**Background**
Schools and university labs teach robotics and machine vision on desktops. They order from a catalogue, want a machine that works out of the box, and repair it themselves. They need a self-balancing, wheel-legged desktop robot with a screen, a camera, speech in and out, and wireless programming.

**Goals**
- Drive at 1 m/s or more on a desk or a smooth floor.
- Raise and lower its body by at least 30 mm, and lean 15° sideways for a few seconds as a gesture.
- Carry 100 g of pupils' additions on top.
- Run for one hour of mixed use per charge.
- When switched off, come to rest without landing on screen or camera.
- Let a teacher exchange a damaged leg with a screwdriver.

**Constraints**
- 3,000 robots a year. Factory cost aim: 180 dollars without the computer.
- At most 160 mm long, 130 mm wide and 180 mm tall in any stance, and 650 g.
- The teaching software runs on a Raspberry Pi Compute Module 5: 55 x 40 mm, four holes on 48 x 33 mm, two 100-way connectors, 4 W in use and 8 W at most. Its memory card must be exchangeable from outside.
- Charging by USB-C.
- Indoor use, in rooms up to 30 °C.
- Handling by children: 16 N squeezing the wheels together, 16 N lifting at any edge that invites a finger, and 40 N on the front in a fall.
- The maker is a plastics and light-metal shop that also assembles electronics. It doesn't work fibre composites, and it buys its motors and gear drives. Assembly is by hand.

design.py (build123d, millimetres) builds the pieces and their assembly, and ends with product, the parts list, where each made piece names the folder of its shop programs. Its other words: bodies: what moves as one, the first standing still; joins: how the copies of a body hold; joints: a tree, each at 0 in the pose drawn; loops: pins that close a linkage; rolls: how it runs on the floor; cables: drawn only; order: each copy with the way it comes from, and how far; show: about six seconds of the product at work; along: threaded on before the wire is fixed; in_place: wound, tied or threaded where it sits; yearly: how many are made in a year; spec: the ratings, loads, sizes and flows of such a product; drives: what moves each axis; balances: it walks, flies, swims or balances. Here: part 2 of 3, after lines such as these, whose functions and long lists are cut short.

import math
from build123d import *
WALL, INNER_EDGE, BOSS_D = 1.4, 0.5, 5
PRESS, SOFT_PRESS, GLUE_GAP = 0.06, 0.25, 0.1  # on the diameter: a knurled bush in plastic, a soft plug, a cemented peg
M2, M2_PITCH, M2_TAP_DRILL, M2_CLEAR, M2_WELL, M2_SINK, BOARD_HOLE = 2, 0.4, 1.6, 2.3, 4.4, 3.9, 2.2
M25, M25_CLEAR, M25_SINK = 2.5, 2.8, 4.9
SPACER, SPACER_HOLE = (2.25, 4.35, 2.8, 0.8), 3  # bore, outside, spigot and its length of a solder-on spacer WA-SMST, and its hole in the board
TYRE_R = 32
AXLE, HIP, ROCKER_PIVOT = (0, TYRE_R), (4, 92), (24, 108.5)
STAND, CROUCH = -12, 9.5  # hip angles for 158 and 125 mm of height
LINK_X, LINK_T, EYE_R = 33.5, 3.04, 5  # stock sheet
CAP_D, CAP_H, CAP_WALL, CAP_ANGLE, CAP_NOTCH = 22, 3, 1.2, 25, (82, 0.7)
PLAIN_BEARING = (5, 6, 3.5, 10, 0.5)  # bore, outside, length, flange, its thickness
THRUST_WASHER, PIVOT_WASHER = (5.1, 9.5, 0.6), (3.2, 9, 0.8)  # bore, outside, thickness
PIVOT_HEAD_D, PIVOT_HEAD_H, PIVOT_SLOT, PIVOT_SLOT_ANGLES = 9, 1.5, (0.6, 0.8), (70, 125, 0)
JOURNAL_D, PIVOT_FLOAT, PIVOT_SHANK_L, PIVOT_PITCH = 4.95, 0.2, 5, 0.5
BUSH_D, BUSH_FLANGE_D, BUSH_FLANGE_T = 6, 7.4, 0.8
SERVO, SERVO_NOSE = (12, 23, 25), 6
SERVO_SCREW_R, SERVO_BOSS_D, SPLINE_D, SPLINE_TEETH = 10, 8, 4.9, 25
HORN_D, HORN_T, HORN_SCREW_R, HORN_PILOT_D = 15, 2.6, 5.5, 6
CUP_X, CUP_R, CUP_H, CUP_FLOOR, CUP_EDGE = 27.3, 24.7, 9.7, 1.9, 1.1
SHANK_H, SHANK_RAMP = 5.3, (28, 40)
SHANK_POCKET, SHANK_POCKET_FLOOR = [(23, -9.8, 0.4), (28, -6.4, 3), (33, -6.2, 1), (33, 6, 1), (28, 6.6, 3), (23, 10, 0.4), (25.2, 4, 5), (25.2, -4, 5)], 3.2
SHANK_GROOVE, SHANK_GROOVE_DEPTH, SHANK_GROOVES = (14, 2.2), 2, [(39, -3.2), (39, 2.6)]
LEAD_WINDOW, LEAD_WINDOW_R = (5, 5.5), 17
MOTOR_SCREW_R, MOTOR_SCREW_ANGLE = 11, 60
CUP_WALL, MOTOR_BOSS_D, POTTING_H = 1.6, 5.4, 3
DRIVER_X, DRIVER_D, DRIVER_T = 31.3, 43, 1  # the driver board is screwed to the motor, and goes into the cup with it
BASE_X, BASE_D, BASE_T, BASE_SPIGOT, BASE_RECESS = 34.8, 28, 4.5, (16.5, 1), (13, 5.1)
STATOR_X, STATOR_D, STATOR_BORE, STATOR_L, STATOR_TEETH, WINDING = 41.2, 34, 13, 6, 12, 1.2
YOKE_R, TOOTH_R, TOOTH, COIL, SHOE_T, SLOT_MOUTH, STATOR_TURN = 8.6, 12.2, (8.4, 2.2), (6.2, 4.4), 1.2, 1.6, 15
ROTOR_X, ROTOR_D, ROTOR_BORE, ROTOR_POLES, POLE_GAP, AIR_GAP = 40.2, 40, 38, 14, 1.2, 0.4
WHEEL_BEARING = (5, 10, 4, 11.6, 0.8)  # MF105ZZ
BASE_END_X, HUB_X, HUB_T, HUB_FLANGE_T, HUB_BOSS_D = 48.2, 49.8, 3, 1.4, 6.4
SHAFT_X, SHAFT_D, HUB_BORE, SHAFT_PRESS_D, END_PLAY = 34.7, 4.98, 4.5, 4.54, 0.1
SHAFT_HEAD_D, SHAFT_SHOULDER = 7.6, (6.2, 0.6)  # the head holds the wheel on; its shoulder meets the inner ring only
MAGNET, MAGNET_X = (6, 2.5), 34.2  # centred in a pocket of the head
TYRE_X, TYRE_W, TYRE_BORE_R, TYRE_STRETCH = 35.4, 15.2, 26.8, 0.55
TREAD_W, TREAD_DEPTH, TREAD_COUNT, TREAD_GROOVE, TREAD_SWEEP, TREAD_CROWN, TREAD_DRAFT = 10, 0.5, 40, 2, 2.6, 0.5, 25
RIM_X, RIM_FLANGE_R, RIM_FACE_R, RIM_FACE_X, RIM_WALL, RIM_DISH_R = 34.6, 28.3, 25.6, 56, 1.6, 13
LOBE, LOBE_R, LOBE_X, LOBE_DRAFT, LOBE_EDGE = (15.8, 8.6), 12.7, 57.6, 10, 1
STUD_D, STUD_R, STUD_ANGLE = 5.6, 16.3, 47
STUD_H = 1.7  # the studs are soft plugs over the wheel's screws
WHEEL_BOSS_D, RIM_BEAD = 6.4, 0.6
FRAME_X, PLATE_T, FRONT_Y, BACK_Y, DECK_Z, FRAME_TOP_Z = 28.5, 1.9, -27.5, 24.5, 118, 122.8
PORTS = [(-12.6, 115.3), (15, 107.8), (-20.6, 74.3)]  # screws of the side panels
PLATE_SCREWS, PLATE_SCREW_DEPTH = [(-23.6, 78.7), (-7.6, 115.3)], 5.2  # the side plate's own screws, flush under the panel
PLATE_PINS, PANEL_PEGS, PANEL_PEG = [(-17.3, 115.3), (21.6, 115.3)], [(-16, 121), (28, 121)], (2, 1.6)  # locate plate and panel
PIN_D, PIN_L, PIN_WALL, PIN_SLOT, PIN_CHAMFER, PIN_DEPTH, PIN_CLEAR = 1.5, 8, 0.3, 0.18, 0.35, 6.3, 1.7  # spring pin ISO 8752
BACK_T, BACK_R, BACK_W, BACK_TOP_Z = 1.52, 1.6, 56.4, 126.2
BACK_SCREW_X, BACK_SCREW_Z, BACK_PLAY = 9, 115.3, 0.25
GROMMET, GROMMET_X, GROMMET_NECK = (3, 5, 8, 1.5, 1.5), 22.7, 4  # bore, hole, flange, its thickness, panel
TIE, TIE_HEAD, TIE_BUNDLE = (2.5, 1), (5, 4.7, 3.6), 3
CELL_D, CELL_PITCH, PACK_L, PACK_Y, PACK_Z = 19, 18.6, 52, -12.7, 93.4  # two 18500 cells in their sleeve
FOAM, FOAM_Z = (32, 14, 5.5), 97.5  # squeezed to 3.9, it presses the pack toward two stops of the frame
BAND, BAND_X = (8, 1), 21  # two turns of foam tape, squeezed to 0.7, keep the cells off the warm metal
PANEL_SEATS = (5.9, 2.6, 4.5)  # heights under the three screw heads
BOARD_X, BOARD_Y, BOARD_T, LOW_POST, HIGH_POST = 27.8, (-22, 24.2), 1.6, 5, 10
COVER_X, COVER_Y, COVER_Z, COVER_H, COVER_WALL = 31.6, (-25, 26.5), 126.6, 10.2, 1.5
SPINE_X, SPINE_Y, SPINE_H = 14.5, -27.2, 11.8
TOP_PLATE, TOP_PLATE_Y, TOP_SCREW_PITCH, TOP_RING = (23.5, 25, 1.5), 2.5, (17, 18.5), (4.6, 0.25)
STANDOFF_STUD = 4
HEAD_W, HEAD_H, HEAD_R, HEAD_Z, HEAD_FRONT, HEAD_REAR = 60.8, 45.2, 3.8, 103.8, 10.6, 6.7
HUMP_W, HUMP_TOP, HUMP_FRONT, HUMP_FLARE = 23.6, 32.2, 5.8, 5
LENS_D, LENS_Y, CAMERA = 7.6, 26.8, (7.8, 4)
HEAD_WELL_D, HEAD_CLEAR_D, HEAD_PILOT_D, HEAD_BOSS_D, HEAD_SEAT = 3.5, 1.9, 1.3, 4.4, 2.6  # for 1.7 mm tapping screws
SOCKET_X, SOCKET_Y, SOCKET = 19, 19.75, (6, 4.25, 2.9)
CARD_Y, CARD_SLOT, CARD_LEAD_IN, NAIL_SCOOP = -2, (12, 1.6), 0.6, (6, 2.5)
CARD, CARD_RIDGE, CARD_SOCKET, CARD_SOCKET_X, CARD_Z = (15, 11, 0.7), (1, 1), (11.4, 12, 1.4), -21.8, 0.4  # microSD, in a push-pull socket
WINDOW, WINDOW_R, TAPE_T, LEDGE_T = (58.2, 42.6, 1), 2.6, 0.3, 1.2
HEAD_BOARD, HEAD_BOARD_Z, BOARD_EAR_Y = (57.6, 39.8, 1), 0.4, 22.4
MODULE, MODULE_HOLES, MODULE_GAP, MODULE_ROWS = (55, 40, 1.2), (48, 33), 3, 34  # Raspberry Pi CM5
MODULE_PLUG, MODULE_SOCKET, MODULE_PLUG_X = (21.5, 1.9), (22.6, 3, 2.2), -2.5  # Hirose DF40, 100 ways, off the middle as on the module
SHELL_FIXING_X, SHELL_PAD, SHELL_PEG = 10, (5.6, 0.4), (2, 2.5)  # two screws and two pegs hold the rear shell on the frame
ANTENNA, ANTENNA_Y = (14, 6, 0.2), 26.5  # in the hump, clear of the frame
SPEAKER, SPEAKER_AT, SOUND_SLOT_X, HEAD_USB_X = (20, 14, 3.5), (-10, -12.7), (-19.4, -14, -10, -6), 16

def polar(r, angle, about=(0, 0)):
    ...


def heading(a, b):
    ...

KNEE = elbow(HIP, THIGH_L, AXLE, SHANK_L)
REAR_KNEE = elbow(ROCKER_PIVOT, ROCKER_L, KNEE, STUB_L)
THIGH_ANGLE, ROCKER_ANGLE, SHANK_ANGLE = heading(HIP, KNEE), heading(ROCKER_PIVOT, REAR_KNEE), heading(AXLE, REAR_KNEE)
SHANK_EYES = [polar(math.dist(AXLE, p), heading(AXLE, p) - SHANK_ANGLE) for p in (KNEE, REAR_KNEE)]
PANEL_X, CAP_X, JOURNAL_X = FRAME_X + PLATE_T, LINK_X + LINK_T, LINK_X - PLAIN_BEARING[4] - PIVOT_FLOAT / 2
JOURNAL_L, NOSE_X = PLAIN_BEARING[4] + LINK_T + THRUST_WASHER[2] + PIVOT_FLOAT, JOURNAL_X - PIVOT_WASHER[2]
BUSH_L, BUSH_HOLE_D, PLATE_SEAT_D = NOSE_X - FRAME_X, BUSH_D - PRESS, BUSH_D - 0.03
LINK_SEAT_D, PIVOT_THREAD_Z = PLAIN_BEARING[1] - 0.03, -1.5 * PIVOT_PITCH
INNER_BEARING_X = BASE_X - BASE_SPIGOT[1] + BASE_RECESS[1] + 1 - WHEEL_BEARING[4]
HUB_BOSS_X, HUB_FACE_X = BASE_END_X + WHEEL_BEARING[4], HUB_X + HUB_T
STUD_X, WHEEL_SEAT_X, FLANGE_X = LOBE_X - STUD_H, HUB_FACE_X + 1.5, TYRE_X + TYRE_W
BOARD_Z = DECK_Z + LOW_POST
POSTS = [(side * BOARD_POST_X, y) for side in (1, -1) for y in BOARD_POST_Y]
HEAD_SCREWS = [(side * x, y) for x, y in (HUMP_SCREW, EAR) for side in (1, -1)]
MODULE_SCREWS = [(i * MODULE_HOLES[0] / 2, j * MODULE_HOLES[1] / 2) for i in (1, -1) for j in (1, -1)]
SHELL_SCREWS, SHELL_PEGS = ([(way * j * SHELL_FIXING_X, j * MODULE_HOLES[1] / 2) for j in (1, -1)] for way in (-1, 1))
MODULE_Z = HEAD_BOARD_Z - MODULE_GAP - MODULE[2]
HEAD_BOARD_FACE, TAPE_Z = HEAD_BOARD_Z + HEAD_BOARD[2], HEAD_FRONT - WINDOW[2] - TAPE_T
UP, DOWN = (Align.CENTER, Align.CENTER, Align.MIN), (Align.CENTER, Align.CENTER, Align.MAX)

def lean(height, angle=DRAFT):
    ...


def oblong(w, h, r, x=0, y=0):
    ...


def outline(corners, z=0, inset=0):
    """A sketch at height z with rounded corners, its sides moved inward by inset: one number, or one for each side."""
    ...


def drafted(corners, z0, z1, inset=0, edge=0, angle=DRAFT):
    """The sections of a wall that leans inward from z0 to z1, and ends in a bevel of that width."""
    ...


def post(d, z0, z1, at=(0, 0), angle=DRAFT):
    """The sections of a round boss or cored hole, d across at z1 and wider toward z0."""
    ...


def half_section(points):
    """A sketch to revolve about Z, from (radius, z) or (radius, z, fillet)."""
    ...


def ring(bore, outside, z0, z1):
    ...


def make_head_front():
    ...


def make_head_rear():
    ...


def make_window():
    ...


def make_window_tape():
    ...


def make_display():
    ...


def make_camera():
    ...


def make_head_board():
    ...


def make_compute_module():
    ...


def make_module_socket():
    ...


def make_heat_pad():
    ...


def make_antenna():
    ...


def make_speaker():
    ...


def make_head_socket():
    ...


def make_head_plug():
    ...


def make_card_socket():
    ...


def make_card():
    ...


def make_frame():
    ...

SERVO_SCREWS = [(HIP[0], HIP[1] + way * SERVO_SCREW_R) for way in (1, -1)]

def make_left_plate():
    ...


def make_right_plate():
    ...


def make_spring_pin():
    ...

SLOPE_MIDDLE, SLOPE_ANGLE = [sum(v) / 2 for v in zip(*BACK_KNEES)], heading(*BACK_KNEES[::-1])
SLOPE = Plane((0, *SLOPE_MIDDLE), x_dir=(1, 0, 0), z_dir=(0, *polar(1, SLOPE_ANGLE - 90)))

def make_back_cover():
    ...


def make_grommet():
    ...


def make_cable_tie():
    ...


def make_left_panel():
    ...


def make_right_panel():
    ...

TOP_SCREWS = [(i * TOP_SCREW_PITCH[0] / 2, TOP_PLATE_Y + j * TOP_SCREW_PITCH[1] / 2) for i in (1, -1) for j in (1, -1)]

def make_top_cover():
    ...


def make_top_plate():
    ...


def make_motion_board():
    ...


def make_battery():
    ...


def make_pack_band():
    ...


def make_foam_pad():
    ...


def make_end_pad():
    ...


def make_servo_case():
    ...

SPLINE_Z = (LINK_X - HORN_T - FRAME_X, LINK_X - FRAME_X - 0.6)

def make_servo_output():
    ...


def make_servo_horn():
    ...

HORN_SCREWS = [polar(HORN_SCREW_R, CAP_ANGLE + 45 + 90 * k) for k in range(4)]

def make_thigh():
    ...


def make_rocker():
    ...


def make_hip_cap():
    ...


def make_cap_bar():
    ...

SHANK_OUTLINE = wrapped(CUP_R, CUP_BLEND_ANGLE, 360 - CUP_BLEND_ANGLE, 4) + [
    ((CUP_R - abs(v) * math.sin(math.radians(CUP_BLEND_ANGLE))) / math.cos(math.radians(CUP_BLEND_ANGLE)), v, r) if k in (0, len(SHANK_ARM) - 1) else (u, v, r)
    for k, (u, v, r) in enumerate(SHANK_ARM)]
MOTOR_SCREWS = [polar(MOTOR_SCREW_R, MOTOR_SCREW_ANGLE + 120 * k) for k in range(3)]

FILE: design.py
DRIVER_SCREWS = [polar(MOTOR_SCREW_R, MOTOR_SCREW_ANGLE + 60 + 120 * k) for k in range(3)]


def make_left_shank():
    step, inner = FRAME_X - CUP_X, CUP_R - CUP_WALL
    with BuildPart() as shank:
        loft([outline(SHANK_OUTLINE, 0, CUP_EDGE), outline(SHANK_OUTLINE, 0.7, CUP_EDGE / 3), *drafted(SHANK_OUTLINE, CUP_FLOOR, SHANK_H)], ruled=True)
        extrude(Plane.XZ * outline([(SHANK_RAMP[0], 0, 0), (90, 0, 0), (90, step, 0), (SHANK_RAMP[1], step, 0)]), 40, both=True, mode=Mode.SUBTRACT)
        loft(post(2 * (CUP_R - lean(CUP_H - CUP_FLOOR)), SHANK_H, CUP_H))
        loft(post(2 * inner, CUP_H, CUP_FLOOR), mode=Mode.SUBTRACT)
        # the arm is solid, to bear a hand's grip across the wheels; only its thick root is cored
        loft(drafted(SHANK_POCKET, SHANK_H, SHANK_POCKET_FLOOR), ruled=True, mode=Mode.SUBTRACT)
        for at in SHANK_GROOVES:
            loft(drafted(oblong(*SHANK_GROOVE, 1, *at), SHANK_H, SHANK_H - SHANK_GROOVE_DEPTH), ruled=True, mode=Mode.SUBTRACT)
        for at in MOTOR_SCREWS:
            loft(post(MOTOR_BOSS_D, CUP_FLOOR, BASE_X - CUP_X, at, 0.6))
        with Locations(*[Plane((*at, 0), z_dir=(0, 0, -1)) for at in MOTOR_SCREWS]):
            CounterSinkHole(M25_CLEAR / 2, M25_SINK / 2, CUP_FLOOR, counter_sink_angle=90)
        for at in MOTOR_SCREWS:
            loft(post(M25_CLEAR, BASE_X - CUP_X, CUP_FLOOR, at, 0.6), mode=Mode.SUBTRACT)
        extrude(outline(oblong(*LEAD_WINDOW, 0.5, LEAD_WINDOW_R)), CUP_FLOOR, mode=Mode.SUBTRACT)
        with Locations(*[(*at, SHANK_H) for at in SHANK_EYES]):
            CounterBoreHole(BUSH_HOLE_D / 2, PIVOT_WASHER[1] / 2 + 0.15, CUP_X + SHANK_H - NOSE_X)
        extrude(outline(oblong(5, 3, 0, SHANK_EYES[0][0], SHANK_EYES[0][1] - EYE_R), SHANK_H), NOSE_X - CUP_X - SHANK_H, mode=Mode.SUBTRACT)  # the knee's recess opens to the edge
    return shank.part


def make_right_shank():
    with BuildPart() as shank:
        add(mirror(make_left_shank(), Plane.XY, mode=Mode.PRIVATE))
    return shank.part


def make_pivot_screw():
    r, journal, tip = PIVOT_HEAD_D / 2, JOURNAL_D / 2, -PIVOT_SHANK_L
    top = JOURNAL_L + PIVOT_HEAD_H
    with BuildPart() as screw:
        revolve(half_section([(0, tip), (1.2, tip), (1.5, tip + 0.3), (1.5, 0), (journal, 0, 0.1), (journal, JOURNAL_L), (r, JOURNAL_L, 0.2), (r, top, 0.3), (0, top)]))
        with Locations((0, 0, top)):
            Box(PIVOT_HEAD_D, *PIVOT_SLOT, align=DOWN, mode=Mode.SUBTRACT)
    return screw.part


def make_plain_bearing():
    bore, outside, length, flange, t = PLAIN_BEARING
    with BuildPart() as bearing:
        revolve(half_section([(bore / 2, -t), (flange / 2, -t), (flange / 2, 0), (outside / 2, 0), (outside / 2, length - t - 0.3), (outside / 2 - 0.15, length - t), (bore / 2, length - t)]))
    return bearing.part


def make_washer(size):
    with BuildPart() as washer:
        revolve(ring(*size[:2], 0, size[2]))
    return washer.part


def bush_profile():
    r, nose = BUSH_D / 2, BUSH_D / 2 - 0.25
    return [(1.5, -BUSH_FLANGE_T), (BUSH_FLANGE_D / 2, -BUSH_FLANGE_T), (BUSH_FLANGE_D / 2, 0), (r, 0), (r, BUSH_L - 0.5), (nose, BUSH_L), (1.5, BUSH_L)]


def make_pivot_bush():
    with BuildPart() as bush:
        revolve(half_section(bush_profile()))
    return bush.part


def bearing_ring(size, outer):
    bore, outside, width, flange, flange_t = size
    race = bore + 0.4 * (outside - bore) + 0.1
    if not outer:
        return ring(bore, race, 0, width)
    return half_section([(race / 2 + 0.03, 0.25), (outside / 2 - 0.4, 0.25), (outside / 2 - 0.4, 0), (flange / 2, 0), (flange / 2, flange_t), (outside / 2, flange_t),
                         (outside / 2, width), (outside / 2 - 0.4, width), (outside / 2 - 0.4, width - 0.25), (race / 2 + 0.03, width - 0.25)])


def make_bearing(size, outer):
    with BuildPart() as bearing:
        revolve(bearing_ring(size, outer))
    return bearing.part


# ---------------------------------------------------------------- hub motor and wheel; z is the distance from the robot's middle

def make_driver_board():
    with BuildPart() as board:
        Cylinder(DRIVER_D / 2, DRIVER_T, align=UP)
        with Locations(*MOTOR_SCREWS):
            Hole(MOTOR_BOSS_D / 2 + 0.3)
        with Locations(*DRIVER_SCREWS):
            Hole(SPACER_HOLE / 2)
    return board.part


def make_potting():
    """A bead of silicone that holds the lead to the back of the driver board, so that its solder joints don't flex."""
    with BuildPart() as bead:
        loft(drafted(oblong(LEAD_WINDOW[0] - 0.4, LEAD_WINDOW[1] - 0.4, 1.5), 0, -POTTING_H, edge=0.4), ruled=True)
        extrude(outline(oblong(1.1, 3.4, 0.5)), -POTTING_H, mode=Mode.SUBTRACT)
    return bead.part


def base_profile():
    start, seat, tube = BASE_X - BASE_SPIGOT[1], INNER_BEARING_X + WHEEL_BEARING[4], STATOR_BORE / 2 - 0.02
    spigot, bore = BASE_SPIGOT[0] / 2, WHEEL_BEARING[1] / 2 - 0.005
    return [(BASE_RECESS[0] / 2, start), (spigot - 0.3, start), (spigot, start + 0.3), (spigot, BASE_X), (BASE_D / 2, BASE_X), (BASE_D / 2, BASE_X + BASE_T),
            (tube + 1, BASE_X + BASE_T), (tube + 1, STATOR_X), (tube, STATOR_X), (tube, BASE_END_X - 0.3), (tube - 0.3, BASE_END_X),
            (bore + 0.3, BASE_END_X), (bore, BASE_END_X - 0.3), (bore, seat + 0.3), (bore + 0.3, seat), (BASE_RECESS[0] / 2, seat)]


def make_motor_base():
    with BuildPart() as base:
        revolve(half_section(base_profile()))
        with Locations(*[(*at, BASE_X) for at in MOTOR_SCREWS]):
            Cylinder(M25 / 2, BASE_T, align=UP, mode=Mode.SUBTRACT)
        with Locations(*[(*at, BASE_X) for at in DRIVER_SCREWS]):
            Cylinder(M2 / 2, BASE_T, align=UP, mode=Mode.SUBTRACT)
    return base.part


def make_stator_core():
    with BuildPart() as core:
        with BuildSketch(Plane.XY.offset(STATOR_X)):
            Circle(STATOR_D / 2)
            Circle(STATOR_D / 2 - SHOE_T, mode=Mode.SUBTRACT)
            with PolarLocations(STATOR_D / 2, STATOR_TEETH, 180 / STATOR_TEETH):
                Rectangle(4, SLOT_MOUTH, mode=Mode.SUBTRACT)
            with PolarLocations(TOOTH_R, STATOR_TEETH):
                Rectangle(*TOOTH)
            Circle(YOKE_R)
            Circle(STATOR_BORE / 2, mode=Mode.SUBTRACT)
        extrude(amount=STATOR_L)
    return core.part


def make_stator_winding():
    with BuildPart() as winding:
        with Locations((0, 0, STATOR_X + STATOR_L / 2)), PolarLocations(TOOTH_R, STATOR_TEETH):
            Box(*COIL, STATOR_L + 2 * WINDING)
            Box(*TOOTH, STATOR_L, mode=Mode.SUBTRACT)
        revolve(ring(2 * YOKE_R + 0.2, 2 * YOKE_R + 2.2, STATOR_X - WINDING, STATOR_X - 0.4))  # the links between the coils
    return winding.part


def make_rotor():
    with BuildPart() as rotor:
        with BuildSketch(Plane.XY.offset(STATOR_X - 0.5)):
            Circle(ROTOR_BORE / 2)
            Circle(STATOR_D / 2 + AIR_GAP, mode=Mode.SUBTRACT)
            with PolarLocations(ROTOR_BORE / 2, ROTOR_POLES):
                Rectangle(5, POLE_GAP, mode=Mode.SUBTRACT)
        extrude(amount=STATOR_L + 1)
        revolve(ring(ROTOR_BORE, ROTOR_D, ROTOR_X, HUB_FACE_X - HUB_FLANGE_T))
    return rotor.part


def hub_profile():
    r, spigot, bore, back = ROTOR_D / 2, ROTOR_BORE / 2 - 0.02, HUB_BORE / 2, HUB_FACE_X - HUB_FLANGE_T
    return [(bore, HUB_BOSS_X), (HUB_BOSS_D / 2, HUB_BOSS_X), (HUB_BOSS_D / 2, HUB_X), (spigot - 0.3, HUB_X), (spigot, HUB_X + 0.3), (spigot, back),
            (r, back), (r, HUB_FACE_X - 0.3), (r - 0.3, HUB_FACE_X), (bore, HUB_FACE_X)]


STUDS = [polar(STUD_R, 90 * k) for k in range(4)]


def make_rotor_hub():
    with BuildPart() as hub:
        revolve(half_section(hub_profile()))
        with Locations(*[(*at, HUB_FACE_X) for at in STUDS]):
            Hole(M2 / 2, HUB_T)
    return hub.part


def shaft_profile():
    """From the magnet's pocket over the head, the bearings' seat and the shoulder on which the hub stops, to the hub's seat."""
    r, seat, head, shoulder, pocket = SHAFT_D / 2, SHAFT_PRESS_D / 2, SHAFT_HEAD_D / 2, SHAFT_SHOULDER[0] / 2, (MAGNET[0] + GLUE_GAP) / 2
    floor, stop = MAGNET_X + MAGNET[1], INNER_BEARING_X - END_PLAY
    return [(0, floor), (pocket, floor), (pocket, SHAFT_X), (head, SHAFT_X), (head, stop - SHAFT_SHOULDER[1]), (shoulder, stop - SHAFT_SHOULDER[1]), (shoulder, stop), (r, stop),
            (r, HUB_BOSS_X), (seat, HUB_BOSS_X), (seat, HUB_FACE_X - 0.5), (seat - 0.2, HUB_FACE_X - 0.1), (0, HUB_FACE_X - 0.1)]


def make_motor_shaft():
    with BuildPart() as shaft:
        revolve(half_section(shaft_profile()))
    return shaft.part


def make_magnet():
    with BuildPart() as magnet:
        Cylinder(MAGNET[0] / 2, MAGNET[1], align=UP)
        chamfer(magnet.edges().filter_by(GeomType.CIRCLE), 0.2)
    return magnet.part


LOBE_POCKET = oblong(6.4, 4.8, 2, LOBE_R - 3.4)


def make_rim():
    r, back, dish = TYRE_BORE_R + TYRE_STRETCH, RIM_FACE_X - RIM_WALL, HUB_FACE_X + WALL
    taper = lean(FLANGE_X - RIM_X, 0.55)
    with BuildPart() as rim:
        revolve(half_section([(r - RIM_WALL - taper, RIM_X), (r + RIM_BEAD, RIM_X, 0.4), (r + RIM_BEAD, TYRE_X), (r, TYRE_X), (r, FLANGE_X), (RIM_FLANGE_R, FLANGE_X), (RIM_FLANGE_R - 0.1, FLANGE_X + 1, 0.6),
                              (RIM_FACE_R, RIM_FACE_X, 2), (RIM_DISH_R + 0.6, RIM_FACE_X, 1), (RIM_DISH_R - 1, dish, 1), (0, dish), (0, HUB_FACE_X),
                              (RIM_DISH_R - 0.2, HUB_FACE_X), (RIM_DISH_R + 1.2, back), (RIM_FACE_R - 1, back, 0.8), (r - RIM_WALL - 2 * taper, FLANGE_X + 1, 0.8)]))
        revolve(ring(ROTOR_D + 0.15, ROTOR_D + 2.4, HUB_FACE_X - HUB_FLANGE_T + 0.1, back + 0.1))  # centres on the rotor hub
        for k, at in enumerate(STUDS):
            turn = Rot(0, 0, 90 * k)
            with BuildPart() as lobe:
                loft([turn * outline(oblong(*LOBE, LOBE[1] / 2 - 0.1, LOBE_R), z, math.copysign(lean(z - RIM_FACE_X, LOBE_DRAFT), z - RIM_FACE_X)) for z in (dish - 0.2, LOBE_X)])
                fillet(lobe.faces().sort_by(Axis.Z)[-1].edges(), LOBE_EDGE)
            loft([turn * s for s in drafted(LOBE_POCKET, HUB_FACE_X, LOBE_X - RIM_WALL)], ruled=True, mode=Mode.SUBTRACT)
            loft(post(WHEEL_BOSS_D, back + 0.1, HUB_FACE_X, at))
            loft(post(M2_WELL, LOBE_X, WHEEL_SEAT_X, at), mode=Mode.SUBTRACT)
            loft(post(M2_CLEAR, WHEEL_SEAT_X, HUB_FACE_X, at), mode=Mode.SUBTRACT)
        with Locations(*[(*at, LOBE_X) for at in STUDS]):
            Hole((STUD_D - SOFT_PRESS) / 2, STUD_H)
    return rim.part


def make_stud():
    with BuildPart() as stud:
        revolve(half_section([(0, 0), (STUD_D / 2 - 0.3, 0), (STUD_D / 2, 0.3), (STUD_D / 2, STUD_H + 0.1, 0.2), (0, STUD_H + 0.1)]))
    return stud.part


def chevron(r):
    """The section of a tread block at a distance from the axle; its flanks lean in."""
    half = math.pi * TYRE_R / TREAD_COUNT - TREAD_GROOVE / 2 + (TYRE_R - TREAD_CROWN - r) * math.tan(math.radians(TREAD_DRAFT))
    flank = [(TREAD_SWEEP / 2, -TREAD_W / 2), (-TREAD_SWEEP / 2, 0), (TREAD_SWEEP / 2, TREAD_W / 2)]
    return Plane.YZ.offset(r) * outline([(y + half, z, 0) for y, z in flank] + [(y - half, z, 0) for y, z in flank[::-1]])


def make_tyre():
    half, band, edge = TYRE_W / 2, TREAD_W / 2, TYRE_R - TREAD_CROWN
    root = TYRE_R - TREAD_CROWN - TREAD_DEPTH
    side = [(TYRE_BORE_R, half), (root - 0.9, half, 2.6), (root + 0.1, band - 0.6)]
    with BuildPart() as tyre:
        revolve(half_section([(r, -z, *f) for r, z, *f in side] + [(root + TREAD_CROWN, 0, 12)] + side[::-1]))
        with BuildPart(mode=Mode.PRIVATE) as block:
            loft([chevron(r) for r in (root - 0.6, TYRE_R + 0.2)])
            revolve(half_section([(root - 1, -half), (edge - 0.3, -half), (TYRE_R + 0.1, 0, 18), (edge - 0.3, half), (root - 1, half)]), mode=Mode.INTERSECT)
        with PolarLocations(0, TREAD_COUNT):
            add(block.part)
    return tyre.part


# ---------------------------------------------------------------- screws and spacers

def make_screw(d, length, head_d, head_h, form="pan"):
    """A cross-recessed screw: pan head (ISO 7045) or countersunk (ISO 7046), either of which may be tapping."""
    r, big = d / 2, head_d / 2
    point = [(0.15, -length), (r, 0.8 * d - length)] if "tapping" in form else [(0.76 * r, -length), (r, 0.12 * d - length)]
    if "countersunk" in form:
        head, top = [(r, r - big - 0.05), (big, -0.05), (big, 0), (0, 0)], 0
    else:
        head, top = [(r, 0), (big, 0), (big, 0.7 * head_h, 0.5), (0.55 * big, head_h), (0, head_h)], head_h
    with BuildPart() as screw:
        revolve(half_section([(0, -length), *point, *head]))
        for turn in (0, 90):
            extrude(Plane.XZ.rotated((0, 0, turn)) * outline([(-0.6 * big, top, 0), (-0.2, top - 0.5 * d, 0), (0.2, top - 0.5 * d, 0), (0.6 * big, top, 0)]), 0.12 * d, both=True, mode=Mode.SUBTRACT)
    return screw.part


def make_standoff(length):
    with BuildPart() as standoff:
        with BuildSketch():
            RegularPolygon(2, 6, major_radius=False, rotation=30)
        extrude(amount=length)
        revolve(half_section([(0, -STANDOFF_STUD), (0.76, -STANDOFF_STUD), (1, 0.24 - STANDOFF_STUD), (1, -0.6), (0.74, -0.6), (0.74, 0), (0, 0)]))
        with Locations((0, 0, length)):
            Hole(M2 / 2, min(4, length - 1.5))
    return standoff.part


def make_spacer(height):
    bore, outside, spigot, length = SPACER
    with BuildPart() as spacer:
        revolve(ring(bore, outside, 0, height))
        revolve(ring(bore, spigot, -length, 0))
    return spacer.part


# ---------------------------------------------------------------- places

SIDES = (1, -1)
HEAD = Location(Plane.XZ.shift_origin((0, 0, HEAD_Z))) * Pos(0, 0, HEAD_REAR - FRONT_Y)
# mouths of the motion board's sockets: hip and wheel of each side, the pack, and the head's data and supply
LEG_SOCKET_X, LEG_SOCKET_Y, PACK_SOCKET, HEAD_DATA_Y, HEAD_POWER_Y = 19.5, {1: (-10.3, -1.3), -1: (4, 13)}, (7.5, 9.4), -20.8, -12.6
DISPLAY_PLUG, CAMERA_PLUG, SPEAKER_PLUG = (0, -1.5), (0, 11), (-15.4, 0)  # sockets of the head board
PHASE_R, PHASE_ANGLES, WIRE_PITCH = 16, (138, 150, 162), 1.7  # pads of the wheel driver


def outward(side, x, at, angle=0):
    """A place at distance x from the middle, with Z pointing away from it."""
    return Location(Plane.YZ) * Pos(*at, side * x) * Rot(0, 0, angle) * Rot(90 - 90 * side, 0, 0)


def flat(x, at=(0, 0), angle=0):
    """A place with Z along +x, for plates and mirrored pieces."""
    return outward(1, x, at, angle)


def on_link(origin, angle, at):
    return polar(math.hypot(*at), angle + heading((0, 0), at), origin)


def in_head(x, y, z):
    return [x, FRONT_Y - HEAD_REAR - z, HEAD_Z + y]


PIVOTS = [(side, at) for side in SIDES for at in (KNEE, REAR_KNEE, ROCKER_PIVOT)]
CAP_TURN, TIE_DEPTH, LEAD_AT = THIGH_ANGLE + CAP_ANGLE, GROMMET[3] + TIE_HEAD[1] / 2, on_link(AXLE, SHANK_ANGLE, (LEAD_WINDOW_R, 0))

if __name__ == "__main__":
    short, long = make_screw(2, 5, 4, 1.6), make_screw(2, 12, 4, 1.6)
    wheel_screw, driver_screw = make_screw(2, 4, 4, 1.6), make_screw(2, 8, 4, 1.6)
    cover_screw, flush_screw = make_screw(2, 5, 3.8, 1.2, "countersunk"), make_screw(2, 6, 3.8, 1.2, "countersunk")
    motor_screw, top_screw = make_screw(2.5, 12, 4.7, 1.5, "countersunk"), make_screw(2, 6, 3.8, 1.2, "countersunk tapping")
    shell_screw, spring_pin = make_screw(1.7, 6, 3.2, 1.4, "tapping"), make_spring_pin()
    low_post, high_post = make_standoff(LOW_POST), make_standoff(HIGH_POST)
    module_spacer, driver_spacer = make_spacer(MODULE_GAP), make_spacer(BASE_X - DRIVER_X - DRIVER_T)
    module_socket, head_socket, band, end_pad = make_module_socket(), make_head_socket(), make_pack_band(), make_end_pad()
    servo, output, horn = make_servo_case(), make_servo_output(), make_servo_horn()
    thigh, rocker, cap, bar = make_thigh(), make_rocker(), make_hip_cap(), make_cap_bar()
    pivot_screw, bush = make_pivot_screw(), make_pivot_bush()
    plain_bearing, thrust_washer, pivot_washer = make_plain_bearing(), make_washer(THRUST_WASHER), make_washer(PIVOT_WASHER)

    wheel_inner, wheel_outer = make_bearing(WHEEL_BEARING, False), make_bearing(WHEEL_BEARING, True)
    driver, base, core, winding = make_driver_board(), make_motor_base(), make_stator_core(), make_stator_winding()
    rotor, hub, shaft, magnet = make_rotor(), make_rotor_hub(), make_motor_shaft(), make_magnet()
    rim, stud, tyre = make_rim(), make_stud(), make_tyre()
    grommet, tie, potting = make_grommet(), make_cable_tie(), make_potting()
    card_place = HEAD * Pos(CARD_SOCKET_X, CARD_Y, HEAD_BOARD_Z) * Rot(180, 0, 0)
    bearing_places = [place for side in SIDES for place in (outward(side, INNER_BEARING_X, AXLE), outward(side, HUB_BOSS_X, AXLE) * Rot(180, 0, 0))]
    assembly = Compound(children=[
        Location((0, 0, 0)) * make_frame(),  # Frame-1
        flat(FRAME_X) * make_left_plate(),  # Left side plate-1
        flat(-FRAME_X) * make_right_plate(),  # Right side plate-1
        *[outward(side, FRAME_X - PIN_DEPTH, at) * spring_pin for side in SIDES for at in PLATE_PINS],  # Plate pin
        *[outward(side, PANEL_X, at) * flush_screw for side in SIDES for at in PLATE_SCREWS],  # Plate screw
        Location((0, 0, 0)) * make_back_cover(),  # Back cover-1
        *[Location((side * BACK_SCREW_X, BACK_Y + BACK_T, BACK_SCREW_Z), (-90, 0, 0)) * short for side in SIDES],  # Back screw
        *[Location(SLOPE) * Pos(side * GROMMET_X, 0, BACK_T) * grommet for side in SIDES],  # Lead grommet
        *[Location(SLOPE) * Pos(side * GROMMET_X, 0, -TIE_DEPTH) * Rot(0, 90 - 90 * side, 0) * Rot(-90, 0, 0) * tie for side in SIDES],  # Lead tie
        Location((0, PACK_Y, PACK_Z)) * make_battery(),  # Battery-1
        *[Location((side * BAND_X, PACK_Y, PACK_Z)) * band for side in SIDES],  # Pack band
        *[outward(side, PACK_L / 2, (PACK_Y, PACK_Z)) * end_pad for side in SIDES],  # End pad
        Location((0, FRONT_Y + WALL, FOAM_Z), (-90, 0, 0)) * make_foam_pad(),  # Foam pad-1
        flat(PANEL_X) * make_left_panel(),  # Left panel-1
        flat(-PANEL_X) * make_right_panel(),  # Right panel-1
        *[outward(side, PANEL_X + seat, at) * long for side in SIDES for at, seat in zip(PORTS, PANEL_SEATS)],  # Panel screw
        *[Location((x, y, DECK_Z)) * low_post for x, y in POSTS],  # Low standoff
        Location((0, 0, BOARD_Z)) * make_motion_board(),  # Motion board-1
        *[Location((x, y, BOARD_Z + BOARD_T)) * high_post for x, y in POSTS],  # High standoff
        Location((0, 0, COVER_Z)) * make_top_cover(),  # Top cover-1
        *[Location((x, y, COVER_Z + COVER_H)) * cover_screw for x, y in POSTS],  # Cover screw
        Location((0, 0, COVER_Z + SPINE_H)) * make_top_plate(),  # Top plate-1
        *[Location((x, y, COVER_Z + SPINE_H + TOP_PLATE[2] - TOP_RING[1])) * top_screw for x, y in TOP_SCREWS],  # Top plate screw
        HEAD * make_head_rear(),  # Head rear shell-1
        *[HEAD * Pos(x, y, WALL + SHELL_PAD[1] - HEAD_REAR) * cover_screw for x, y in SHELL_SCREWS],  # Rear shell screw
        HEAD * Pos(0, ANTENNA_Y, WALL - HEAD_REAR) * make_antenna(),  # Antenna-1
        HEAD * Pos(0, 0, -HEAD_REAR) * make_heat_pad(),  # Thermal pad-1
        HEAD * Pos(0, 0, MODULE_Z) * make_compute_module(),  # Compute module-1
        *[HEAD * Pos(x, y, HEAD_BOARD_Z) * Rot(180, 0, 0) * module_spacer for x, y in MODULE_SCREWS],  # Module spacer
        *[HEAD * Pos(MODULE_PLUG_X, side * MODULE_ROWS / 2, HEAD_BOARD_Z) * Rot(180, 0, 0) * module_socket for side in SIDES],  # Module socket
        HEAD * Pos(0, 0, HEAD_BOARD_Z) * make_head_board(),  # Head board-1
        *[HEAD * Pos(side * SOCKET_X, SOCKET_Y, HEAD_BOARD_FACE) * head_socket for side in SIDES],  # Head socket
        HEAD * Pos(SOCKET_X, SOCKET_Y + SOCKET[1] / 2, HEAD_BOARD_FACE) * make_head_plug(),  # Head plug-1
        card_place * make_card_socket(),  # Card socket-1
        card_place * Pos(CARD_SOCKET[0] / 2 - CARD_Z, 0, CARD_Z) * make_card(),  # Memory card-1
        HEAD * Pos(*SPEAKER_AT, HEAD_BOARD_FACE) * make_speaker(),  # Speaker-1
        *[HEAD * Pos(x, y, HEAD_BOARD_FACE) * long for x, y in MODULE_SCREWS],  # Module screw
        HEAD * make_head_front(),  # Head front shell-1
        HEAD * Pos(0, 0, TAPE_Z) * make_window_tape(),  # Window tape-1
        HEAD * Pos(0, 0, TAPE_Z + TAPE_T) * make_window(),  # Window-1
        HEAD * Pos(0, 0, TAPE_Z) * make_display(),  # Display-1
        HEAD * Pos(0, LENS_Y, HUMP_FRONT - WALL) * make_camera(),  # Camera-1
        *[HEAD * Pos(x, y, HEAD_SEAT) * shell_screw for x, y in HEAD_SCREWS],  # Shell screw
        *[outward(side, FRAME_X, HIP, 90 - 90 * side) * servo for side in SIDES],  # Servo case
        *[outward(side, PANEL_X, at) * short for side in SIDES for at in SERVO_SCREWS],  # Servo screw
        *[outward(side, FRAME_X, HIP, CAP_TURN) * output for side in SIDES],  # Servo output
        *[outward(side, LINK_X - HORN_T, HIP, CAP_TURN) * horn for side in SIDES],  # Servo horn
        *[outward(side, LINK_X + 0.8, HIP) * short for side in SIDES],  # Horn screw
        *[flat(x, HIP, THIGH_ANGLE) * thigh for x in (LINK_X, -CAP_X)],  # Thigh
        *[outward(side, CAP_X, on_link(HIP, THIGH_ANGLE, at)) * short for side in SIDES for at in HORN_SCREWS],  # Thigh screw
        *[outward(side, CAP_X, HIP, CAP_TURN) * cap for side in SIDES],  # Hip cap
        *[outward(side, CAP_X + CAP_H, HIP, CAP_TURN) * bar for side in SIDES],  # Cap bar
        *[flat(x, ROCKER_PIVOT, ROCKER_ANGLE) * rocker for x in (LINK_X, -CAP_X)],  # Rocker
        flat(CUP_X, AXLE, SHANK_ANGLE) * make_left_shank(),  # Left shank-1
        flat(-CUP_X, AXLE, SHANK_ANGLE) * make_right_shank(),  # Right shank-1
        *[outward(side, FRAME_X, at) * bush for side, at in PIVOTS],  # Pivot bush
        *[outward(side, NOSE_X, at) * pivot_washer for side, at in PIVOTS],  # Pivot washer
        *[outward(side, LINK_X, at) * plain_bearing for side, at in PIVOTS],  # Pivot bearing
        *[outward(side, CAP_X, at) * thrust_washer for side, at in PIVOTS],  # Thrust washer
        *[outward(side, JOURNAL_X, at, turn) * pivot_screw for (side, at), turn in zip(PIVOTS, PIVOT_SLOT_ANGLES * 2)],  # Pivot screw
        *[outward(side, DRIVER_X, AXLE, SHANK_ANGLE) * driver for side in SIDES],  # Wheel driver board
        *[outward(side, DRIVER_X, LEAD_AT, SHANK_ANGLE) * potting for side in SIDES],  # Lead potting
        *[outward(side, DRIVER_X + DRIVER_T, on_link(AXLE, SHANK_ANGLE, at)) * driver_spacer for side in SIDES for at in DRIVER_SCREWS],  # Driver spacer
        *[outward(side, DRIVER_X, on_link(AXLE, SHANK_ANGLE, at)) * Rot(180, 0, 0) * driver_screw for side in SIDES for at in DRIVER_SCREWS],  # Driver screw
        *[outward(side, 0, AXLE, SHANK_ANGLE) * base for side in SIDES],  # Motor base
        *[outward(side, CUP_X, on_link(AXLE, SHANK_ANGLE, at)) * Rot(180, 0, 0) * motor_screw for side in SIDES for at in MOTOR_SCREWS],  # Motor screw
        *[outward(side, 0, AXLE, SHANK_ANGLE + STATOR_TURN) * core for side in SIDES],  # Wheel stator
        *[outward(side, 0, AXLE, SHANK_ANGLE + STATOR_TURN) * winding for side in SIDES],  # Stator winding
        *[place * wheel_outer for place in bearing_places],  # Wheel bearing outer ring
        *[place * wheel_inner for place in bearing_places],  # Wheel bearing inner ring
        *[outward(side, 0, AXLE) * shaft for side in SIDES],  # Motor shaft
        *[outward(side, MAGNET_X, AXLE) * magnet for side in SIDES],  # Encoder magnet
        *[outward(side, 0, AXLE, STUD_ANGLE) * hub for side in SIDES],  # Rotor hub
        *[outward(side, 0, AXLE) * rotor for side in SIDES],  # Wheel rotor
        *[outward(side, 0, AXLE, STUD_ANGLE) * rim for side in SIDES],  # Rim
        *[outward(side, WHEEL_SEAT_X, on_link(AXLE, STUD_ANGLE, at)) * wheel_screw for side in SIDES for at in STUDS],  # Wheel screw
        *[outward(side, STUD_X, on_link(AXLE, STUD_ANGLE, at)) * stud for side in SIDES for at in STUDS],  # Wheel stud
        *[flat(side * (TYRE_X + TYRE_W / 2), AXLE) * Rot(180, 0, 0) * tyre for side in SIDES],  # Tyre
    ])


def copies(name, count, group=0):
    """The names of the copies of a piece; group 1 gives the next as many, which are those of the right side."""
    return [f"{name}-{group * count + k + 1}" for k in range(count)]


def made(name, material, finish, **more):
    return {name: {"folder": name.lower().replace(" ", "_"), "material": material, "finish": finish, **more}}


def thread(male, d, pitch, start, end):
    return {"male": male, "d": d, "pitch": pitch, "from": list(start), "to": list(end)}


def put(names, way, travel):
    return {"put": [names] if isinstance(names, str) else names, "from": list(way), "travel": travel}


def group(name, first, *steps):
    return {"group": name, "steps": [{"put": [first] if isinstance(first, str) else first}, *steps]}


def standoff(length):
    return {"bought": f"male-female hexagon standoff M2 x {length} + {STANDOFF_STUD}, 4 across flats, brass", "material": "brass", "finish": "brass", "grams": 0.11 * length,
            "threads": [thread(True, M2, M2_PITCH, (0, 0, -0.6), (0, 0, -STANDOFF_STUD)), thread(False, M2, M2_PITCH, (0, 0, length), (0, 0, length - min(4, length - 1.5)))]}


def solder_spacer(height):
    return {"bought": f"solder-on spacer WA-SMST {SPACER[0]} x {height:g}, tinned steel", "material": "steel", "finish": "tin", "grams": 0.09 * height}


def countersunk(d, pitch, length, grams, lock=", nylon patch thread lock"):
    return {"bought": f"countersunk cross-recess screw ISO 7046 M{d}x{length}{lock}", "material": "stainless steel", "finish": "stainless steel", "grams": grams,
            "threads": [thread(True, d, pitch, (0, 0, -d / 2), (0, 0, -length))]}


WHITE, YELLOW, FROSTED = "#f1f0ee plastic", "#f2b200 plastic", "frosted clear"
SERVO_UNIT = "metal-geared serial bus servo 7.4 V, 0.44 N m, 300:1, with 12-bit magnetic encoder and 25-tooth horn"
MOTOR_UNIT = "frameless brushless outer-rotor motor 4012, 12 slots, 14 poles, 8.4 V, 0.05 N m, 0.1 N m peak at 1.3 A"
WHEEL_UNIT = "flanged ball bearing MF105ZZ 5 x 10 x 4"
PIECES = {
    **made("Frame", "aluminium 6063-T6", "aluminium"), **made("Back cover", "aluminium 5052-H32", "aluminium"),
    **made("Left side plate", "aluminium 5052-H32", "black anodised"), **made("Right side plate", "aluminium 5052-H32", "black anodised"),
    **made("Foam pad", "foam", "dark grey foam"), **made("End pad", "foam", "dark grey foam"),
    **made("Left panel", "ABS", WHITE), **made("Right panel", "ABS", WHITE), **made("Top cover", "PC", FROSTED), **made("Top plate", "PC", FROSTED),
    **made("Head front shell", "ABS", WHITE), **made("Head rear shell", "ABS", WHITE),
    **made("Window", "acrylic", "#050508 clear"), **made("Window tape", "PET", "black plastic"),
    **made("Motion board", "FR4", "black"), **made("Head board", "FR4", "black"), **made("Wheel driver board", "FR4", "green"),
    **made("Thigh", "aluminium 6061-T6", "black anodised"), **made("Rocker", "aluminium 6061-T6", "black anodised"),
    **made("Hip cap", "ABS", WHITE), **made("Cap bar", "ABS", YELLOW), **made("Left shank", "ABS", WHITE), **made("Right shank", "ABS", WHITE),
    **made("Pivot screw", "stainless steel 304", "stainless steel", threads=[thread(True, 3, PIVOT_PITCH, (0, 0, PIVOT_THREAD_Z), (0, 0, -PIVOT_SHANK_L))]),  # set with thread lock
    **made("Pivot bush", "stainless steel 303", "stainless steel", threads=[thread(False, 3, PIVOT_PITCH, (0, 0, BUSH_L), (0, 0, -BUSH_FLANGE_T))]),  # its knurl is not drawn
    **made("Motor base", "aluminium 6061-T6", "aluminium"), **made("Rotor hub", "aluminium 6061-T6", "aluminium"), **made("Motor shaft", "stainless steel 303", "stainless steel"),
    **made("Rim", "ABS", WHITE), **made("Wheel stud", "TPE", YELLOW), **made("Tyre", "silicone", "#8e9194 rubber"),
    "Battery": {"bought": "lithium-ion battery pack 2S 18500, 7.4 V 1.4 Ah, 10 A peak, with protection board and thermistor", "material": "lithium-ion cells", "finish": "blue plastic", "grams": 70},
    "Pack band": {"bought": "self-adhesive foam tape 8 x 1, one turn", "material": "foam", "finish": "dark grey foam", "grams": 0.08},
    "Compute module": {"bought": "Raspberry Pi Compute Module 5 Lite, 2 GB, wireless, 5 V 4 W", "material": "FR4", "finish": "green", "grams": 13},
    "Module socket": {"bought": "board-to-board connector, 100 ways at 0.4 mm, 3 mm stack", "material": "LCP", "finish": "black plastic", "grams": 0.3},
    "Head socket": {"bought": "keyed wire-to-board socket JST SH, 4 ways at 1 mm, side entry", "material": "PA6", "finish": "#efe9d8 plastic", "grams": 0.15},
    "Head plug": {"bought": "keyed plug JST SH, 4 ways at 1 mm", "material": "PA6", "finish": WHITE, "grams": 0.05},
    "Card socket": {"bought": "push-pull microSD socket Molex 104031, whose spring contacts grip the card", "material": "stainless steel", "finish": "stainless steel", "grams": 0.4},
    "Memory card": {"bought": "microSD card, 32 GB", "material": "epoxy", "finish": "black plastic", "grams": 0.25},
    "Thermal pad": {"bought": "self-adhesive thermal pad 16 x 16 x 1, 6 W/mK", "material": "silicone", "finish": "grey rubber", "grams": 0.7},
    "Display": {"bought": "IPS display panel 2.0 inch, 320 x 240, SPI, 3.3 V", "material": "glass", "finish": "#0b0d3a plastic", "grams": 9},
    "Camera": {"bought": "camera module 5 MP OV5647 with flat cable, 3.3 V", "material": "PC", "finish": "black plastic", "grams": 0.8},
    "Speaker": {"bought": "box loudspeaker 20 x 14 x 3.5, 8 ohm 2 W", "material": "ABS", "finish": "black plastic", "grams": 2.4},
    "Antenna": {"bought": "self-adhesive Wi-Fi and Bluetooth antenna 14 x 6, with U.FL lead", "material": "polyimide", "finish": "black plastic", "grams": 0.04},
    "Servo case": {"bought": SERVO_UNIT, "material": "aluminium", "finish": "black anodised", "grams": 20,
                   "threads": [thread(False, M2, M2_PITCH, (0, way * SERVO_SCREW_R, 0), (0, way * SERVO_SCREW_R, -4)) for way in SIDES]},
    "Servo output": {"bought": SERVO_UNIT, "material": "steel", "finish": "steel", "grams": 1.4, "threads": [thread(False, M2, M2_PITCH, (0, 0, SPLINE_Z[1]), (0, 0, SPLINE_Z[1] - 5))]},
    "Servo horn": {"bought": "aluminium servo disc horn 15 mm, 25 teeth, 4 x M2", "material": "aluminium", "finish": "black anodised", "grams": 1.1,
                   "threads": [thread(False, M2, M2_PITCH, (*polar(HORN_SCREW_R, 45 + 90 * k), HORN_T), (*polar(HORN_SCREW_R, 45 + 90 * k), 0)) for k in range(4)]},
    "Wheel stator": {"bought": MOTOR_UNIT, "material": "laminated silicon steel", "finish": "steel", "grams": 17.5},
    "Stator winding": {"bought": MOTOR_UNIT, "material": "copper", "finish": "copper", "grams": 10},
    "Wheel rotor": {"bought": MOTOR_UNIT, "material": "steel ring with neodymium magnets", "finish": "nickel", "grams": 19},
    "Encoder magnet": {"bought": "MAGNET 6x2.5"},  # magnetised across its diameter
    "Lead grommet": {"bought": "rubber grommet for a 5 mm hole, 5 x 3, 1.5 mm panel", "material": "rubber", "finish": "black rubber", "grams": 0.19, "flexible": True},
    "Lead tie": {"bought": "cable tie 2.5 x 100, nylon, 80 N", "material": "PA66", "finish": "black plastic", "grams": 0.3, "flexible": True},
    "Lead potting": {"bought": "neutral-cure silicone adhesive for electronics, 0.1 ml", "material": "silicone", "finish": "black rubber", "grams": 0.07},
    "Pivot bearing": {"bought": "flanged plain bush 5 x 6 x 3.5, flange 10, self-lubricating plastic, 80 MPa", "material": "PA6-GF30", "finish": "dark grey plastic", "grams": 0.08},
    "Thrust washer": {"bought": "thrust washer 5 x 9.5 x 0.6, self-lubricating plastic, 80 MPa", "material": "PA6-GF30", "finish": "dark grey plastic", "grams": 0.05},
    "Pivot washer": {"bought": "large washer ISO7093 M3, 9 x 0.8, stainless steel", "material": "stainless steel", "finish": "stainless steel", "grams": 0.35},
    "Plate pin": {"bought": "slotted spring pin ISO 8752 1.5 x 8, heavy duty, 1.58 kN", "material": "spring steel", "finish": "oiled spring steel", "grams": 0.066, "flexible": True},
    "Wheel bearing inner ring": {"bought": WHEEL_UNIT, "material": "bearing steel", "finish": "steel", "grams": 0.5},
    "Wheel bearing outer ring": {"bought": WHEEL_UNIT, "material": "bearing steel", "finish": "steel", "grams": 0.9},
    "Low standoff": standoff(LOW_POST), "High standoff": standoff(HIGH_POST),
    "Module spacer": solder_spacer(MODULE_GAP), "Driver spacer": solder_spacer(BASE_X - DRIVER_X - DRIVER_T),
    # screws that turn or shake are locked by a dry nylon patch, which doesn't craze ABS
    **{name: {"bought": "ISO7045 M2x5, nylon patch thread lock"} for name in ("Back screw", "Servo screw", "Horn screw", "Thigh screw")},
    **{name: {"bought": "ISO7045 M2x12, nylon patch thread lock"} for name in ("Panel screw", "Module screw")},
    "Wheel screw": {"bought": "ISO7045 M2x4, nylon patch thread lock"}, "Driver screw": {"bought": "ISO7045 M2x8, nylon patch thread lock"},
    "Shell screw": {"bought": "TAPPING 1.7x6"},
    "Cover screw": countersunk(M2, M2_PITCH, 5, 0.15, ""), "Motor screw": countersunk(M25, 0.45, 12, 0.45),
    "Plate screw": countersunk(M2, M2_PITCH, 6, 0.17), "Rear shell screw": countersunk(M2, M2_PITCH, 5, 0.15),  # its tip stays inside the rib, away from the pack
    "Top plate screw": {"bought": "countersunk thread-forming screw for plastics 2 x 6", "material": "stainless steel", "finish": "stainless steel", "grams": 0.14,
                        "threads": [thread(True, 2, -0.9, (0, 0, -1), (0, 0, -6))]},
}


def wires(count, d, pitch, across, through):
    """Wires side by side along one way; across is the direction of the row at each point."""
    return [{"d": d, "finish": "black rubber", "through": [
        [body, [p + (k - (count - 1) / 2) * pitch * a for p, a in zip(point, row)], list(way)] for (body, point, way), row in zip(through, across)]} for k in range(count)]


def leg(n, side):
    """All that the product lists for one leg; n is 0 on the left and 1 on the right."""
    name = ("left", "right")[n]
    one = lambda piece: f"{piece}-{n + 1}"
    shank, plate, panel = (f"{name.title()} {piece}-1" for piece in ("shank", "side plate", "panel"))
    bush, washer, bearing, thrust, screw = (copies(piece, 3, n) for piece in ("Pivot bush", "Pivot washer", "Pivot bearing", "Thrust washer", "Pivot screw"))
    pins, spacers = copies("Plate pin", 2, n), copies("Driver spacer", 3, n)
    wheel_inner, wheel_outer, studs = copies("Wheel bearing inner ring", 2, n), copies("Wheel bearing outer ring", 2, n), copies("Wheel stud", 4, n)
    out, back = (side, 0, 0), (-side, 0, 0)
    hinge = lambda joint, on, moves, at, x, **more: {"name": f"{name} {joint}", "type": "hinge", "on": on if on == "body" else f"{name} {on}", "moves": f"{name} {moves}",
                                                     "at": [side * x, *at], "axis": [1, 0, 0], **more}
    row, across, along = (0, *polar(1, SHANK_ANGLE + 90)), (side, 0, 0), (0, 1, 0)
    inward = (0, *polar(1, SLOPE_ANGLE + 90))
    in_grommet = lambda depth: ("body", (side * GROMMET_X, *polar(depth, SLOPE_ANGLE + 90, SLOPE_MIDDLE)), inward)
    hip_y, wheel_y = LEG_SOCKET_Y[side]
    hip_way, wheel_way = {1: (1.5, 5.5), -1: (4, 9)}[side]  # where the two leads pass the deck's window

    def to_socket(y, way):
        """From the deck's window, up beside the board, and into a socket."""
        x, z = LEG_SOCKET_X + 4.5, BOARD_Z + BOARD_T + 2.4
        return [("body", (side * x, way, DECK_Z - 1), (side * 0.15, (y - way) / 12, 1)), ("body", (side * (x + 2), y + (way - y) / 4, z - 3.6), (0, (y - way) / 8, 1)),
                ("body", (side * (LEG_SOCKET_X + 2), y, z), back), ("body", (side * LEG_SOCKET_X, y, z), back)]

    return {
        "bodies": {
            f"{name} thigh": [*map(one, ("Servo output", "Servo horn", "Horn screw", "Thigh", "Hip cap", "Cap bar")), *copies("Thigh screw", 4, n), bearing[0], thrust[0]],
            f"{name} rocker": [one("Rocker"), *bearing[1:], *thrust[1:]],
            f"{name} shank": [shank, *bush[:2], *washer[:2], *screw[:2], *map(one, ("Wheel driver board", "Lead potting", "Motor base", "Wheel stator", "Stator winding")),
                              *spacers, *copies("Driver screw", 3, n), *copies("Motor screw", 3, n), *wheel_outer],
            f"{name} wheel": [*map(one, ("Rim", "Tyre", "Rotor hub", "Wheel rotor", "Motor shaft", "Encoder magnet")), *wheel_inner, *copies("Wheel screw", 4, n), *studs]},
        "joins": [
            [bush[0], shank, "press"], [bush[1], shank, "press"], [bush[2], plate, "press"], *[[pin, "Frame-1", "press"] for pin in pins],
            [bearing[0], one("Thigh"), "press"], [bearing[1], one("Rocker"), "press"], [bearing[2], one("Rocker"), "press"],
            [one("Pack band"), "Battery-1", "glue"], [one("End pad"), "Battery-1", "glue"], *[[spacer, one("Wheel driver board"), "solder"] for spacer in spacers],
            [one("Hip cap"), one("Thigh"), "snap"], [one("Cap bar"), one("Hip cap"), "glue"], [one("Lead potting"), one("Wheel driver board"), "glue"],
            [one("Wheel stator"), one("Motor base"), "glue"], *[[ring, one("Motor base"), "press"] for ring in wheel_outer],
            *[[ring, one("Motor shaft"), "glue"] for ring in wheel_inner],  # a retaining compound keeps the turning rings from creeping on the soft shaft
            [one("Motor shaft"), one("Rotor hub"), "press"], [one("Wheel rotor"), one("Rotor hub"), "glue"], [one("Encoder magnet"), one("Motor shaft"), "glue"],
            *[[stud, one("Rim"), "press"] for stud in studs],
            [one("Tyre"), one("Rim"), "press"]],  # the tyre is stretched over the bead, and is drawn at its moulded size
        "joints": [hinge("hip", "body", "thigh", HIP, FRAME_X, range=[STAND, CROUCH]), hinge("knee", "thigh", "shank", KNEE, LINK_X),
                   hinge("rocker pivot", "body", "rocker", ROCKER_PIVOT, LINK_X), hinge("wheel", "shank", "wheel", AXLE, STATOR_X)],
        "loops": [{"between": [f"{name} rocker", f"{name} shank"], "at": [side * LINK_X, *REAR_KNEE], "axis": [1, 0, 0]}],
        "drives": [{"joint": f"{name} hip", "by": [one("Servo case"), one("Servo output")], "rated": 0.22, "peak": 0.44, "speed": 600, "brake": False},
                   {"joint": f"{name} wheel", "by": [one("Wheel stator"), one("Wheel rotor")], "rated": 0.05, "peak": 0.1, "speed": 2700, "brake": False}],
        "cables": [
            # the wheel's lead hangs in a bow that stays slack up to where the rocker stops the stretched leg; its loop inside the body lets the back cover come off
            *wires(3, 1, 1, [row] * 3 + [across] * 3 + [(0.7 * side, 0, 0.7), (0, 0, 1), across, (0, 0, -1)] + [(0, -1, 0)] * 4, [
                (f"{name} shank", (side * DRIVER_X, *LEAD_AT), back), (f"{name} shank", (side * CUP_X, LEAD_AT[0], LEAD_AT[1] + 0.3), (-side, 0, 0.25)),
                (f"{name} shank", (side * 15, 12, 55), (-side * 0.25, 0.35, 1)), ("body", (side * 20.5, 34, 72), (side * 0.15, 0.1, 1)), in_grommet(-3), in_grommet(TIE_DEPTH + 1),
                ("body", (side * 20, 10.8, 95), (-side * 0.75, -0.05, 1)), ("body", (side * 7.5, 12.5, 100), (-side * 0.9, -0.7, 1)), ("body", (side * 5.5, 11.7, 107), (side * 0.4, 0, 0.9)),
                ("body", (side * 12, 10.5, 111), (side, -0.4, 0)), *to_socket(wheel_y, wheel_way)]),
            *wires(3, 0.9, 1, [along] * 5, [("body", (side * 24, HIP[0], HIP[1] + SERVO[1] - SERVO_NOSE), (0, 0, 1)), *to_socket(hip_y, hip_way)]),
            *[{"d": 0.6, "finish": "copper", "through": [[f"{name} shank", [side * x, *polar(r, SHANK_ANGLE + side * angle, AXLE)], list(back)]
                                                         for x, r in ((STATOR_X - WINDING, PHASE_R - 1), (DRIVER_X + DRIVER_T, PHASE_R))]} for angle in PHASE_ANGLES]],
        # The phase wires drop through the driver board as it is screwed to the motor, and are soldered on its open back. The bus lead's crimped contacts pass the cup's window
        # before they go into their plug. Each leg is built on its side plate, and goes on and comes off whole, with the plate's two pins and two screws.
        "order": [
            group(f"{name} rotor", one("Rotor hub"), put(one("Wheel rotor"), back, 5)),
            group(f"{name} driver", one("Wheel driver board"), put(spacers, out, 4)),
            group(f"{name} motor", one("Motor base"), put([wheel_outer[0], wheel_inner[0]], back, 10), put([wheel_outer[1], wheel_inner[1]], out, 6),
                  put([one("Wheel stator"), one("Stator winding")], out, 12), put(one("Motor shaft"), back, 20), put(f"@{name} rotor", out, 15),
                  put(one("Encoder magnet"), back, 6), put(f"@{name} driver", back, 10), put(copies("Driver screw", 3, n), back, 10)),
            group(f"{name} wheel", one("Rim"), put(one("Tyre"), back, 18)),
            group(f"{name} thigh", one("Thigh"), put(bearing[0], back, 5)),
            group(f"{name} rocker", one("Rocker"), put(bearing[1:], back, 5)),
            group(f"{name} leg", shank, put(bush[:2], back, 8), put(f"@{name} motor", out, 10), put(copies("Motor screw", 3, n), back, 14),
                  {"put": [one("Lead potting")], "in_place": "poured"}, put(f"@{name} wheel", out, 22), put(copies("Wheel screw", 4, n), out, 10), put(studs, out, 4),
                  put(washer[:2], out, 3), put(f"@{name} thigh", out, 5), put(f"@{name} rocker", out, 5), put(thrust[:2], out, 3), put(screw[:2], out, 12)),
            group(f"{name} cap", one("Hip cap"), put(one("Cap bar"), out, 4)),
            group(f"{name} side", plate, put(bush[2], back, 8), put([one("Servo case"), one("Servo output")], back, 8),
                  put(copies("Servo screw", 2, n), out, 8), put(one("Servo horn"), out, 5), put(one("Horn screw"), out, 8), put(washer[2], out, 3),
                  put(f"@{name} leg", out, 15), put(thrust[2], out, 3), put(screw[2], out, 12), put(copies("Thigh screw", 4, n), out, 8), put(f"@{name} cap", out, 6)),
            put(pins, out, 10), put(f"@{name} side", out, 35), put(copies("Plate screw", 2, n), out, 8), put(panel, out, 10), put(copies("Panel screw", 3, n), out, 14)]}


LEGS = [leg(n, side) for n, side in enumerate(SIDES)]
both = lambda key: LEGS[0][key] + LEGS[1][key]
FORWARD, BACKWARD, ABOVE = (0, -1, 0), (0, 1, 0), (0, 0, 1)
DOWNWARD, LEFT, RIGHT = (0, 0, -1), (1, 0, 0), (-1, 0, 0)
BOARD_FACE, TAIL_Z = BOARD_Z + BOARD_T, HEAD_BOARD_FACE + 0.8
flat_cable = lambda *points: {"d": 0.2, "finish": "#b8742a plastic", "through": [["body", in_head(0, y, z), [0, 0, way]] for y, z, way in points]}
hips = lambda left, right: {"left hip": left, "right hip": right}

product = {
    "name": "Self-balancing wheel-legged desktop robot",
    "yearly": 3000,
    "pieces": PIECES,
    "bodies": {"body": ["Frame-1"], **LEGS[0]["bodies"], **LEGS[1]["bodies"]},
    "joins": [
        ["Foam pad-1", "Frame-1", "glue"], ["Head plug-1", "Head socket-1", "press"], ["Memory card-1", "Card socket-1", "press"],
        ["Thermal pad-1", "Compute module-1", "glue"], ["Speaker-1", "Head board-1", "glue"], ["Antenna-1", "Head rear shell-1", "glue"],
        *[[part, "Head board-1", "solder"] for part in (*copies("Module socket", 2), *copies("Module spacer", 4), *copies("Head socket", 2), "Card socket-1")],
        ["Window tape-1", "Head front shell-1", "glue"], ["Window-1", "Window tape-1", "glue"], ["Display-1", "Window tape-1", "glue"],
        ["Camera-1", "Head front shell-1", "glue"], *both("joins")],
    "joints": both("joints"),
    "loops": both("loops"),
    "drives": both("drives"),
    "balances": True,
    "rolls": {"along": list(FORWARD), "wheels": [["left wheel", "Tyre-1"], ["right wheel", "Tyre-2"]]},
